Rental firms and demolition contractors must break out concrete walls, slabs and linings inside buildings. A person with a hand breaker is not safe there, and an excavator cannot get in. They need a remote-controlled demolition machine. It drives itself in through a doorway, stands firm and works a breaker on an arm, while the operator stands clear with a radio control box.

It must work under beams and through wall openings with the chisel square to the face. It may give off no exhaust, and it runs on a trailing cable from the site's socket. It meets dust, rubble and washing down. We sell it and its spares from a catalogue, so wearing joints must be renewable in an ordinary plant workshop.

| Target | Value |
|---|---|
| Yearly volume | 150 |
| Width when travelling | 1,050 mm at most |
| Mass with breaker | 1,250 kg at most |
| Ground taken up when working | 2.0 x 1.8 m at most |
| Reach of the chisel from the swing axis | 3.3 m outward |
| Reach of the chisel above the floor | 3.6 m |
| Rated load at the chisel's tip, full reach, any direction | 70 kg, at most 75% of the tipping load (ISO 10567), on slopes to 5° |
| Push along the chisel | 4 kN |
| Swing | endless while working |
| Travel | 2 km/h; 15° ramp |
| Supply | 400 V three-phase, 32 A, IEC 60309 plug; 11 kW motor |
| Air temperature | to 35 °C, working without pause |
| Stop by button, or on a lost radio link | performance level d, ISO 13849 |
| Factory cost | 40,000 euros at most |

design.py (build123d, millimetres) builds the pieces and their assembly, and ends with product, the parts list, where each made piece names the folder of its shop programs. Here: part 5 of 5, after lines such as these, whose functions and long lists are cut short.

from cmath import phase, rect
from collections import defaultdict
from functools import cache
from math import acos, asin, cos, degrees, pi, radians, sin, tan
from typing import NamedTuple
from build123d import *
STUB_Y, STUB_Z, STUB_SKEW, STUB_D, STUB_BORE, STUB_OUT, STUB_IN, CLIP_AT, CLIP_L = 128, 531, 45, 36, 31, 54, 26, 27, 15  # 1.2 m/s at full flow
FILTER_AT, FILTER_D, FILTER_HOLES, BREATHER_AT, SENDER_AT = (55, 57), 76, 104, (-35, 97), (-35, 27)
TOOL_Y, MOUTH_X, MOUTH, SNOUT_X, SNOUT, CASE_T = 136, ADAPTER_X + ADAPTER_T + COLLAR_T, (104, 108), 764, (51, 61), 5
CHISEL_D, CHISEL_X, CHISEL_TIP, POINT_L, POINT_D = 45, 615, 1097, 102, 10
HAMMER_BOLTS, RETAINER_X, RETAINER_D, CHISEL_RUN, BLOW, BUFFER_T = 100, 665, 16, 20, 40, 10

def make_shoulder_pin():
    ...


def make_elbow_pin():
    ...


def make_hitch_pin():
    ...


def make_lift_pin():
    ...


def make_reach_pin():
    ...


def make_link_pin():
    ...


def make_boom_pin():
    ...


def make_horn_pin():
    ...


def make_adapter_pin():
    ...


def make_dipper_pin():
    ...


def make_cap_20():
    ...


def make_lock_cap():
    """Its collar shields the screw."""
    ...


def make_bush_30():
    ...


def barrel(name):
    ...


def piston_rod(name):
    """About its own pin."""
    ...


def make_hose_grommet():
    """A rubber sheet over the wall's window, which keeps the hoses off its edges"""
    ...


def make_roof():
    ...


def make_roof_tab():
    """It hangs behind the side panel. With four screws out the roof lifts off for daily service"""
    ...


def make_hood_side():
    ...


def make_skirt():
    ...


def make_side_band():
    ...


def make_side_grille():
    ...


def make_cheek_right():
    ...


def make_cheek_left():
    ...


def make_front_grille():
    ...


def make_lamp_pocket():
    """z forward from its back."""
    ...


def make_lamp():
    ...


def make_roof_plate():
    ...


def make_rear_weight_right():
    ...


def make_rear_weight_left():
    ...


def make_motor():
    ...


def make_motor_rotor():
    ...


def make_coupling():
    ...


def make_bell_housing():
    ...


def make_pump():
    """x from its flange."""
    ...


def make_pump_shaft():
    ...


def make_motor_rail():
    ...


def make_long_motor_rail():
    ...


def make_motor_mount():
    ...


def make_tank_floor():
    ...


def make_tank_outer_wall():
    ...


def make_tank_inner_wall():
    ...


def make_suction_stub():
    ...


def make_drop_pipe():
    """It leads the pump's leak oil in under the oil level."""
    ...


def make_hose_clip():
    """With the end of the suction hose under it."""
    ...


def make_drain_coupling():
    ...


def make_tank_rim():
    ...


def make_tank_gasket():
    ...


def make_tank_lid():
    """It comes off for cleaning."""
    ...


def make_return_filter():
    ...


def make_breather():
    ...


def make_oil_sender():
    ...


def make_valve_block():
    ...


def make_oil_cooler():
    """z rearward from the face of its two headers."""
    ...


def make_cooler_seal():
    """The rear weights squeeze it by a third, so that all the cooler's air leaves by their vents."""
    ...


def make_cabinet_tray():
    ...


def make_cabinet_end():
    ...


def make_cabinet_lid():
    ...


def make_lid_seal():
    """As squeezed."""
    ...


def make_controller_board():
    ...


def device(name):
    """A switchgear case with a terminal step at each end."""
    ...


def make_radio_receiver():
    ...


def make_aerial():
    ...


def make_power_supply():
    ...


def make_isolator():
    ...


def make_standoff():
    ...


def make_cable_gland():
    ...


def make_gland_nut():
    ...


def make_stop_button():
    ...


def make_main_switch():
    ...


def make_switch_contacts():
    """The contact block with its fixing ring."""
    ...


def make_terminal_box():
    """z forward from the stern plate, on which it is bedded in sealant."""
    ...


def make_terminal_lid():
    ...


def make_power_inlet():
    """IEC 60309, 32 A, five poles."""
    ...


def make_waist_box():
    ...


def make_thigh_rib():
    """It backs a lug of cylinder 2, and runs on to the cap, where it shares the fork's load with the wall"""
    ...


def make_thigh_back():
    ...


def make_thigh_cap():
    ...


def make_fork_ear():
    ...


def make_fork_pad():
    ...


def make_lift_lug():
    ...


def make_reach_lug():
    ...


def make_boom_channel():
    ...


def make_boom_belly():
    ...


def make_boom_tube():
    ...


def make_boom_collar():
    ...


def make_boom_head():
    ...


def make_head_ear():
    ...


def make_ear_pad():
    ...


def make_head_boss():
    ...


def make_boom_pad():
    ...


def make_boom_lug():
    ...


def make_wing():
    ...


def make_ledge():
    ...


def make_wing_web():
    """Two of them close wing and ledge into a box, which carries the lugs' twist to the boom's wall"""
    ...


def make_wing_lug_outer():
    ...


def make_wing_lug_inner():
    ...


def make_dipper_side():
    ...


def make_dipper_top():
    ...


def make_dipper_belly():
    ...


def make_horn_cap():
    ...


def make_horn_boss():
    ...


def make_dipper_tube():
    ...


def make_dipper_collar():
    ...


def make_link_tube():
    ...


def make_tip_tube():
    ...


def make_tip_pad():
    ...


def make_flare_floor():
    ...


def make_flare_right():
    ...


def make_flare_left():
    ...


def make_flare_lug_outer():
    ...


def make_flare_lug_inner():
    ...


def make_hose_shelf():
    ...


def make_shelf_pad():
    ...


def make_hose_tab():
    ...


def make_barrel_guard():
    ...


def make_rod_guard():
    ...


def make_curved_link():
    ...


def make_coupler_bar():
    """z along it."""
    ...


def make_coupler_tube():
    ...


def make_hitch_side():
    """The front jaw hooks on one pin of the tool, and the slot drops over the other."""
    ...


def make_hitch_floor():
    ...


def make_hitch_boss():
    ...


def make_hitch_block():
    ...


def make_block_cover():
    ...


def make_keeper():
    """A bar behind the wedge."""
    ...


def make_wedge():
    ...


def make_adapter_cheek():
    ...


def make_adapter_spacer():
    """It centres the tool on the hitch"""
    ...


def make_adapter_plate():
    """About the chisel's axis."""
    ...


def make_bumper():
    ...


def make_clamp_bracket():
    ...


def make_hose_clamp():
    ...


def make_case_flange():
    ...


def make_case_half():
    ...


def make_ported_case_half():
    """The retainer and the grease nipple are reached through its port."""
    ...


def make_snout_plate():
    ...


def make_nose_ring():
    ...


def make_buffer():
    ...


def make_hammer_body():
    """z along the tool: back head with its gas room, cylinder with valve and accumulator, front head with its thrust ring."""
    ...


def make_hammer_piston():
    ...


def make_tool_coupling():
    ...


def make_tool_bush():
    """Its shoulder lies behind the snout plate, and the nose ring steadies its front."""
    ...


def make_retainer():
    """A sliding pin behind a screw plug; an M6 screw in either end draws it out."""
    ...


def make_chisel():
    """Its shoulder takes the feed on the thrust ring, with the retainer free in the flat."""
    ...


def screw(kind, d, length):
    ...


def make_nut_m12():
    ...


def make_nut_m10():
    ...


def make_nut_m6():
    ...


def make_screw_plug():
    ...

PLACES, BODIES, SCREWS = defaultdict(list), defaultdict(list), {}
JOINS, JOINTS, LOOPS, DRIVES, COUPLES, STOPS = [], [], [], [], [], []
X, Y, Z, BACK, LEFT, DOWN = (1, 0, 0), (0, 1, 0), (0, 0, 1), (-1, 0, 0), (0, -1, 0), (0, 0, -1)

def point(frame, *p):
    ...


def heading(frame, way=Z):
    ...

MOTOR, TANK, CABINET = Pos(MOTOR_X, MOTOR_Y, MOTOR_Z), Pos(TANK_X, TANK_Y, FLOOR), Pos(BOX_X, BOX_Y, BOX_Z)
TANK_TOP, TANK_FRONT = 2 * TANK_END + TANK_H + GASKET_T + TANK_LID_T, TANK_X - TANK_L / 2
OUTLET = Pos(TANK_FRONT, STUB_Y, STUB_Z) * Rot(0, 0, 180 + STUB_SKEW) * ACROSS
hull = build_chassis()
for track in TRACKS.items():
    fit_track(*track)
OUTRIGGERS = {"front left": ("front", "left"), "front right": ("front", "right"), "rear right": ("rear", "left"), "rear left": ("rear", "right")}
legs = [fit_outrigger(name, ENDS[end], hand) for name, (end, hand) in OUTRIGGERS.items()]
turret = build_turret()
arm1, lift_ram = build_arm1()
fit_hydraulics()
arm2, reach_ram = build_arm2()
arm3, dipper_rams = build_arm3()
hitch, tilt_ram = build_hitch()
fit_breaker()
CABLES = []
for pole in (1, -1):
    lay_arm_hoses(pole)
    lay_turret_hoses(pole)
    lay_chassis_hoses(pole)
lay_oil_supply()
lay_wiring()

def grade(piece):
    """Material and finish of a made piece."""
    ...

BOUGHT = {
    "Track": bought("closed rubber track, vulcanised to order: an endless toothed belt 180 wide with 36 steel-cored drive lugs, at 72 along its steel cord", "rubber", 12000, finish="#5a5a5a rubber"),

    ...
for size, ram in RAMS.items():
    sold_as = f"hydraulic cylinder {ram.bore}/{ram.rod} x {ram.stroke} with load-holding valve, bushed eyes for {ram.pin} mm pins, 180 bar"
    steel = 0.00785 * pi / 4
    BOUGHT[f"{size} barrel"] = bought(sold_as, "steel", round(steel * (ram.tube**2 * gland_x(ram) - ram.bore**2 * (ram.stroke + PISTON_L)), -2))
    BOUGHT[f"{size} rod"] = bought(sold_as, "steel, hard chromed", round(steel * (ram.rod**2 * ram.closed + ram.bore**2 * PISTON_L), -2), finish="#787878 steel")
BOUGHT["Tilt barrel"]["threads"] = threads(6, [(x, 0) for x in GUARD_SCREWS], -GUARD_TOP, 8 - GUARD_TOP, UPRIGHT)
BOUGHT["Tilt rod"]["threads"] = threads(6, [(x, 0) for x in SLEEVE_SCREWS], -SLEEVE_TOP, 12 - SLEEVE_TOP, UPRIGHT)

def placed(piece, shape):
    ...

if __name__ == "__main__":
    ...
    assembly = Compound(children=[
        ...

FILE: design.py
        *placed("Waist box", make_waist_box()),  # Waist box
        *placed("Thigh rib", make_thigh_rib()),  # Thigh rib
        *placed("Thigh back", make_thigh_back()),  # Thigh back
        *placed("Thigh cap", make_thigh_cap()),  # Thigh cap
        *placed("Fork ear", make_fork_ear()),  # Fork ear
        *placed("Fork pad", make_fork_pad()),  # Fork pad
        *placed("Lift lug", make_lift_lug()),  # Lift lug
        *placed("Reach lug", make_reach_lug()),  # Reach lug
        *placed("Lift barrel", barrel("Lift")),  # Lift barrel
        *placed("Lift rod", piston_rod("Lift")),  # Lift rod
        *placed("Lift pin", make_lift_pin()),  # Lift pin
        *placed("Shoulder pin", make_shoulder_pin()),  # Shoulder pin
        *placed("Motor", make_motor()),  # Motor
        *placed("Motor rotor", make_motor_rotor()),  # Motor rotor
        *placed("Coupling", make_coupling()),  # Coupling
        *placed("Bell housing", make_bell_housing()),  # Bell housing
        *placed("Cap screw M12x30", screw(*SCREWS["Cap screw M12x30"])),  # Cap screw M12x30
        *placed("Pump", make_pump()),  # Pump
        *placed("Pump shaft", make_pump_shaft()),  # Pump shaft
        *placed("Set screw M8x20", screw(*SCREWS["Set screw M8x20"])),  # Set screw M8x20
        *placed("Motor rail", make_motor_rail()),  # Motor rail
        *placed("Long motor rail", make_long_motor_rail()),  # Long motor rail
        *placed("Bolt M10x30", screw(*SCREWS["Bolt M10x30"])),  # Bolt M10x30
        *placed("Motor mount", make_motor_mount()),  # Motor mount
        *placed("Nut M10", make_nut_m10()),  # Nut M10
        *placed("Tank floor", make_tank_floor()),  # Tank floor
        *placed("Tank outer wall", make_tank_outer_wall()),  # Tank outer wall
        *placed("Tank inner wall", make_tank_inner_wall()),  # Tank inner wall
        *placed("Suction stub", make_suction_stub()),  # Suction stub
        *placed("Drain coupling", make_drain_coupling()),  # Drain coupling
        *placed("Drop pipe", make_drop_pipe()),  # Drop pipe
        *placed("Tank rim", make_tank_rim()),  # Tank rim
        *placed("Tank gasket", make_tank_gasket()),  # Tank gasket
        *placed("Screw plug", make_screw_plug()),  # Screw plug
        *placed("Button screw M6x16", screw(*SCREWS["Button screw M6x16"])),  # Button screw M6x16
        *placed("Tank lid", make_tank_lid()),  # Tank lid
        *placed("Return filter", make_return_filter()),  # Return filter
        *placed("Breather", make_breather()),  # Breather
        *placed("Oil sender", make_oil_sender()),  # Oil sender
        *placed("Cap screw M8x20", screw(*SCREWS["Cap screw M8x20"])),  # Cap screw M8x20
        *placed("Cap screw M8x16", screw(*SCREWS["Cap screw M8x16"])),  # Cap screw M8x16
        *placed("Hose clip", make_hose_clip()),  # Hose clip
        *placed("Hose grommet", make_hose_grommet()),  # Hose grommet
        *placed("Valve block", make_valve_block()),  # Valve block
        *placed("Oil cooler", make_oil_cooler()),  # Oil cooler
        *placed("Cooler seal", make_cooler_seal()),  # Cooler seal
        *placed("Stop button", make_stop_button()),  # Stop button
        *placed("Switch contacts", make_switch_contacts()),  # Switch contacts
        *placed("Main switch", make_main_switch()),  # Main switch
        *placed("Radio receiver", make_radio_receiver()),  # Radio receiver
        *placed("Button screw M4x12", screw(*SCREWS["Button screw M4x12"])),  # Button screw M4x12
        *placed("Power inlet", make_power_inlet()),  # Power inlet
        *placed("Terminal box", make_terminal_box()),  # Terminal box
        *placed("Terminal lid", make_terminal_lid()),  # Terminal lid
        *placed("Button screw M5x12", screw(*SCREWS["Button screw M5x12"])),  # Button screw M5x12
        *placed("Cabinet tray", make_cabinet_tray()),  # Cabinet tray
        *placed("Cabinet end", make_cabinet_end()),  # Cabinet end
        *placed("Nut M6", make_nut_m6()),  # Nut M6
        *placed("Cable gland", make_cable_gland()),  # Cable gland
        *placed("Gland nut", make_gland_nut()),  # Gland nut
        *placed("Isolator", make_isolator()),  # Isolator
        *placed("Motor protector", device("Motor protector")),  # Motor protector
        *placed("Button screw M4x10", screw(*SCREWS["Button screw M4x10"])),  # Button screw M4x10
        *placed("Contactor", device("Contactor")),  # Contactor
        *placed("Soft starter", device("Soft starter")),  # Soft starter
        *placed("Safety relay", device("Safety relay")),  # Safety relay
        *placed("Power supply", make_power_supply()),  # Power supply
        *placed("Aerial", make_aerial()),  # Aerial
        *placed("Standoff", make_standoff()),  # Standoff
        *placed("Controller board", make_controller_board()),  # Controller board
        *placed("Button screw M3x6", screw(*SCREWS["Button screw M3x6"])),  # Button screw M3x6
        *placed("Button screw M6x14", screw(*SCREWS["Button screw M6x14"])),  # Button screw M6x14
        *placed("Cabinet lid", make_cabinet_lid()),  # Cabinet lid
        *placed("Lid seal", make_lid_seal()),  # Lid seal
        *placed("Button screw M5x8", screw(*SCREWS["Button screw M5x8"])),  # Button screw M5x8
        *placed("Boom channel", make_boom_channel()),  # Boom channel
        *placed("Boom belly", make_boom_belly()),  # Boom belly
        *placed("Boom tube", make_boom_tube()),  # Boom tube
        *placed("Boom collar", make_boom_collar()),  # Boom collar
        *placed("Boom head", make_boom_head()),  # Boom head
        *placed("Head ear", make_head_ear()),  # Head ear
        *placed("Head boss", make_head_boss()),  # Head boss
        *placed("Ear pad", make_ear_pad()),  # Ear pad
        *placed("Boom pad", make_boom_pad()),  # Boom pad
        *placed("Boom lug", make_boom_lug()),  # Boom lug
        *placed("Wing", make_wing()),  # Wing
        *placed("Ledge", make_ledge()),  # Ledge
        *placed("Wing web", make_wing_web()),  # Wing web
        *placed("Wing lug inner", make_wing_lug_inner()),  # Wing lug inner
        *placed("Wing lug outer", make_wing_lug_outer()),  # Wing lug outer
        *placed("Elbow pin", make_elbow_pin()),  # Elbow pin
        *placed("Reach barrel", barrel("Reach")),  # Reach barrel
        *placed("Reach rod", piston_rod("Reach")),  # Reach rod
        *placed("Reach pin", make_reach_pin()),  # Reach pin
        *placed("Boom pin", make_boom_pin()),  # Boom pin
        *placed("Dipper side", make_dipper_side()),  # Dipper side
        *placed("Dipper top", make_dipper_top()),  # Dipper top
        *placed("Dipper belly", make_dipper_belly()),  # Dipper belly
        *placed("Horn cap", make_horn_cap()),  # Horn cap
        *placed("Dipper tube", make_dipper_tube()),  # Dipper tube
        *placed("Link tube", make_link_tube()),  # Link tube
        *placed("Tip tube", make_tip_tube()),  # Tip tube
        *placed("Dipper collar", make_dipper_collar()),  # Dipper collar
        *placed("Horn boss", make_horn_boss()),  # Horn boss
        *placed("Tip pad", make_tip_pad()),  # Tip pad
        *placed("Flare floor", make_flare_floor()),  # Flare floor
        *placed("Flare right", make_flare_right()),  # Flare right
        *placed("Hose shelf", make_hose_shelf()),  # Hose shelf
        *placed("Hose tab", make_hose_tab()),  # Hose tab
        *placed("Shelf pad", make_shelf_pad()),  # Shelf pad
        *placed("Flare left", make_flare_left()),  # Flare left
        *placed("Flare lug inner", make_flare_lug_inner()),  # Flare lug inner
        *placed("Flare lug outer", make_flare_lug_outer()),  # Flare lug outer
        *placed("Bush 30", make_bush_30()),  # Bush 30
        *placed("Dipper barrel", barrel("Dipper")),  # Dipper barrel
        *placed("Dipper rod", piston_rod("Dipper")),  # Dipper rod
        *placed("Dipper pin", make_dipper_pin()),  # Dipper pin
        *placed("Cap 20", make_cap_20()),  # Cap 20
        *placed("Hitch floor", make_hitch_floor()),  # Hitch floor
        *placed("Hitch side", make_hitch_side()),  # Hitch side
        *placed("Keeper", make_keeper()),  # Keeper
        *placed("Hitch boss", make_hitch_boss()),  # Hitch boss
        *placed("Hitch block", make_hitch_block()),  # Hitch block
        *placed("Block cover", make_block_cover()),  # Block cover
        *placed("Hitch pin", make_hitch_pin()),  # Hitch pin
        *placed("Tilt barrel", barrel("Tilt")),  # Tilt barrel
        *placed("Tilt rod", piston_rod("Tilt")),  # Tilt rod
        *placed("Horn pin", make_horn_pin()),  # Horn pin
        *placed("Coupler bar", make_coupler_bar()),  # Coupler bar
        *placed("Coupler tube", make_coupler_tube()),  # Coupler tube
        *placed("Rod guard", make_rod_guard()),  # Rod guard
        *placed("Barrel guard", make_barrel_guard()),  # Barrel guard
        *placed("Curved link", make_curved_link()),  # Curved link
        *placed("Link pin", make_link_pin()),  # Link pin
        *placed("Adapter plate", make_adapter_plate()),  # Adapter plate
        *placed("Clamp bracket", make_clamp_bracket()),  # Clamp bracket
        *placed("Adapter cheek", make_adapter_cheek()),  # Adapter cheek
        *placed("Bumper", make_bumper()),  # Bumper
        *placed("Adapter spacer", make_adapter_spacer()),  # Adapter spacer
        *placed("Hose clamp", make_hose_clamp()),  # Hose clamp
        *placed("Cap screw M6x30", screw(*SCREWS["Cap screw M6x30"])),  # Cap screw M6x30
        *placed("Adapter pin", make_adapter_pin()),  # Adapter pin
        *placed("Lock cap", make_lock_cap()),  # Lock cap
        *placed("Hammer body", make_hammer_body()),  # Hammer body
        *placed("Hammer piston", make_hammer_piston()),  # Hammer piston
        *placed("Cap screw M12x40", screw(*SCREWS["Cap screw M12x40"])),  # Cap screw M12x40
        *placed("Tool coupling", make_tool_coupling()),  # Tool coupling
        *placed("Tool bush", make_tool_bush()),  # Tool bush
        *placed("Chisel", make_chisel()),  # Chisel

        *placed("Retainer", make_retainer()),  # Retainer
        *placed("Buffer", make_buffer()),  # Buffer
        *placed("Case flange", make_case_flange()),  # Case flange
        *placed("Case half", make_case_half()),  # Case half
        *placed("Ported case half", make_ported_case_half()),  # Ported case half
        *placed("Snout plate", make_snout_plate()),  # Snout plate
        *placed("Nose ring", make_nose_ring()),  # Nose ring
        *placed("Wedge", make_wedge()),  # Wedge
        *placed("Bolt M12x60", screw(*SCREWS["Bolt M12x60"])),  # Bolt M12x60
        *placed("Nut M12", make_nut_m12()),  # Nut M12
        *placed("Cap screw M8x10", screw(*SCREWS["Cap screw M8x10"])),  # Cap screw M8x10
        *placed("Roof", make_roof()),  # Roof
        *placed("Hood side", make_hood_side()),  # Hood side
        *placed("Skirt", make_skirt()),  # Skirt
        *placed("Side band", make_side_band()),  # Side band
        *placed("Side grille", make_side_grille()),  # Side grille
        *placed("Roof plate", make_roof_plate()),  # Roof plate
        *placed("Cheek left", make_cheek_left()),  # Cheek left
        *placed("Front grille", make_front_grille()),  # Front grille
        *placed("Lamp pocket", make_lamp_pocket()),  # Lamp pocket
        *placed("Cheek right", make_cheek_right()),  # Cheek right
        *placed("Lamp", make_lamp()),  # Lamp
        *placed("Button screw M8x16", screw(*SCREWS["Button screw M8x16"])),  # Button screw M8x16
        *placed("Rear weight left", make_rear_weight_left()),  # Rear weight left
        *placed("Button screw M10x55", screw(*SCREWS["Button screw M10x55"])),  # Button screw M10x55
        *placed("Roof tab", make_roof_tab()),  # Roof tab
        *placed("Rear weight right", make_rear_weight_right()),  # Rear weight right
    ])

    blows = [{"move": {"hammer": -BLOW * up, "chisel": -CHISEL_RUN * up}, "seconds": 0.1} for up in (1, 0) * 3]
    product = {
        "name": "Remote-controlled demolition robot",
        "yearly": 150,
        "pieces": {piece: BOUGHT.get(piece) or dict(zip(("folder", "material", "finish"), (piece.lower().replace(" ", "_"), *grade(piece)))) for piece in PLACES},
        "bodies": dict(BODIES),
        "joins": JOINS,
        "joints": JOINTS,
        "loops": LOOPS,
        "couples": COUPLES,
        "stops": STOPS,
        "drives": DRIVES,
        # At full reach across its outriggers it tips with 97 kg at the tip: this load is 72% of that, where ISO 10567 allows 75%.
        # It stands to 27 degrees with the breaker alone, and to 8 with this load as well.
        "tools": [{"on": "Chisel-1", "at": point(hitch.frame, CHISEL_TIP, TOOL_Y), "payload_kg": 70}],  # the hitch takes 150 kg: 85 of the breaker, and the rest at its tip
        "digs": ["Chisel-1"],
        # 400 V, 32 A, from the site: inlet > MAINS > motor protector > contactors K1 and K2 in series > soft starter > MAINS > motor, 21 A.
        #     The inlet's terminals lie in a sealed box, whose gland grips MAINS; the site's cable hangs on the cable eye by its stocking, slack at the plug.
        #     The motor's thermistors trip the soft starter. Both cables carry the earth; frame with terminal box, cabinet and lid each have an earth screw on a bare spot.
        # Stop: each of the safety relay's two channels runs through a pole of the stop button and a stop relay of the receiver, which opens on the
        #     operator's stop or a lost link. Without the processor, the relay's three contacts then drop K1, K2 and COIL, and every spool springs shut.
        #     The receiver's start relay resets it from the control box, through the mirror contacts of K1 and K2; the start switch's second pole
        #     lies in parallel. A pressed stop button keeps both channels open against either.
        #     Each plug on the controller board is keyed to its own socket, as a swap could leave the valves live after a stop.
        # VIN, 24 V, 10 A, from the power supply behind the protector > plug "supply" > three fuses. Each low-side switch limits its own current and heat.
        #     +24V, 2.4 A, fuse 3 A: the receiver with its CAN pair by "radio"; each lamp, 0.75 A, by "left lamp" and "right lamp"; the oil sender by "oil";
        #         the union's angle sensor and, through its slip ring, the four leg switches, 0.06 A together, by "position";
        #         the safety relay, and through it the coils of K1 and K2, 0.22 A each, by "contactor".
        #         The CAN pair has a TVS array at its plug. The lamps' leads end in Micro-Fit plugs, which no other lead has.
        #     COIL, 4.2 A, fuse 5 A, through the safety relay by "stop": 24 valve coils of 0.7 A, six at once, each on a PWM switch, by "valves".
        #     FAN, 3 A, fuse 4 A: the cooler's three fans by "fans".
        # +5V, 0.5 A, from the board's converter: processor, CAN, and the inputs for pressure ("valves"), oil level and temperature ("oil"),
        #     the filter's switch ("filter"), the start switch ("start"), and slew angle and legs ("position"). The operator steers the arm by eye.
        # Tail and legs: up to a lift of 50 degrees, where the feet are 220 over the tracks' ground, the legs are clear and the slew is endless.
        #     Past that a leg's switch opens, as it does with a broken lead. The slew then stops 80 degrees from ahead for a front leg, and 8 for a rear leg,
        #     which the site's plug would meet. With the turret outside that sector the leg stops at 50 degrees. Lowering a leg is never barred.
        # Oil, up to 180 bar or 52 L/min: tank > pump > valve block > cooler > filter > tank. Sections 0 to 3: arm 2, arm 3, tilt, hammer;
        #     4 to 9, through the union: four legs and two tracks; 10: slew; 11: arm 1. A motor's working pressure lifts its spring brake.
        #     The block's load signal sets the pump; at 165 bar the limiter leaves 34 L/min. Pump, slew and travel motors drain to the tank.
        # Air, 0.17 m3/s: grilles and slot > motor and pump > cooler > vents in the weights. With tank and cylinders 110 W/K: 4 kW at 36 K over the air.
        "cables": CABLES,
        "order": hull.steps,
        "show": [
            {"move": {"motor shaft": 1440, "left track": 240, "right track": 240, **{f"{name} leg": 62 for name in OUTRIGGERS}}, "seconds": 0.9},
            {"move": {f"{name} leg": 0 for name in OUTRIGGERS}, "seconds": 0.8},
            {"move": {"slew": 35, "arm 1": -20, "arm 2": 22, "arm 3": 62, "tilt": -14}, "seconds": 1.3},
            *blows,
            {"move": {"slew": -25, "arm 1": 8, "arm 2": 0, "arm 3": -2, "tilt": -44}, "seconds": 1.5},
            *blows,
            {"move": {"slew": 0, "arm 1": 0, "arm 2": 0, "arm 3": 0, "tilt": 0}, "seconds": 0.8},
        ],
        "spec": {
            "grams": 1120000,
            "volts": 400,
            "watts": 11000,
            "loads": [{"on": "Chisel-1", "newtons": 4000, "way": heading(hitch.frame, BACK), "at": point(hitch.frame, CHISEL_TIP, TOOL_Y)}],  # the feed that lifts the front feet
            "flows": [{"of": "oil", "bar": 0.3, "in": point(TANK, *FILTER_AT, TANK_TOP - 200), "out": point(OUTLET, 0, 0, STUB_OUT - 4), "bore": 30}],  # through the tank
        },
    }
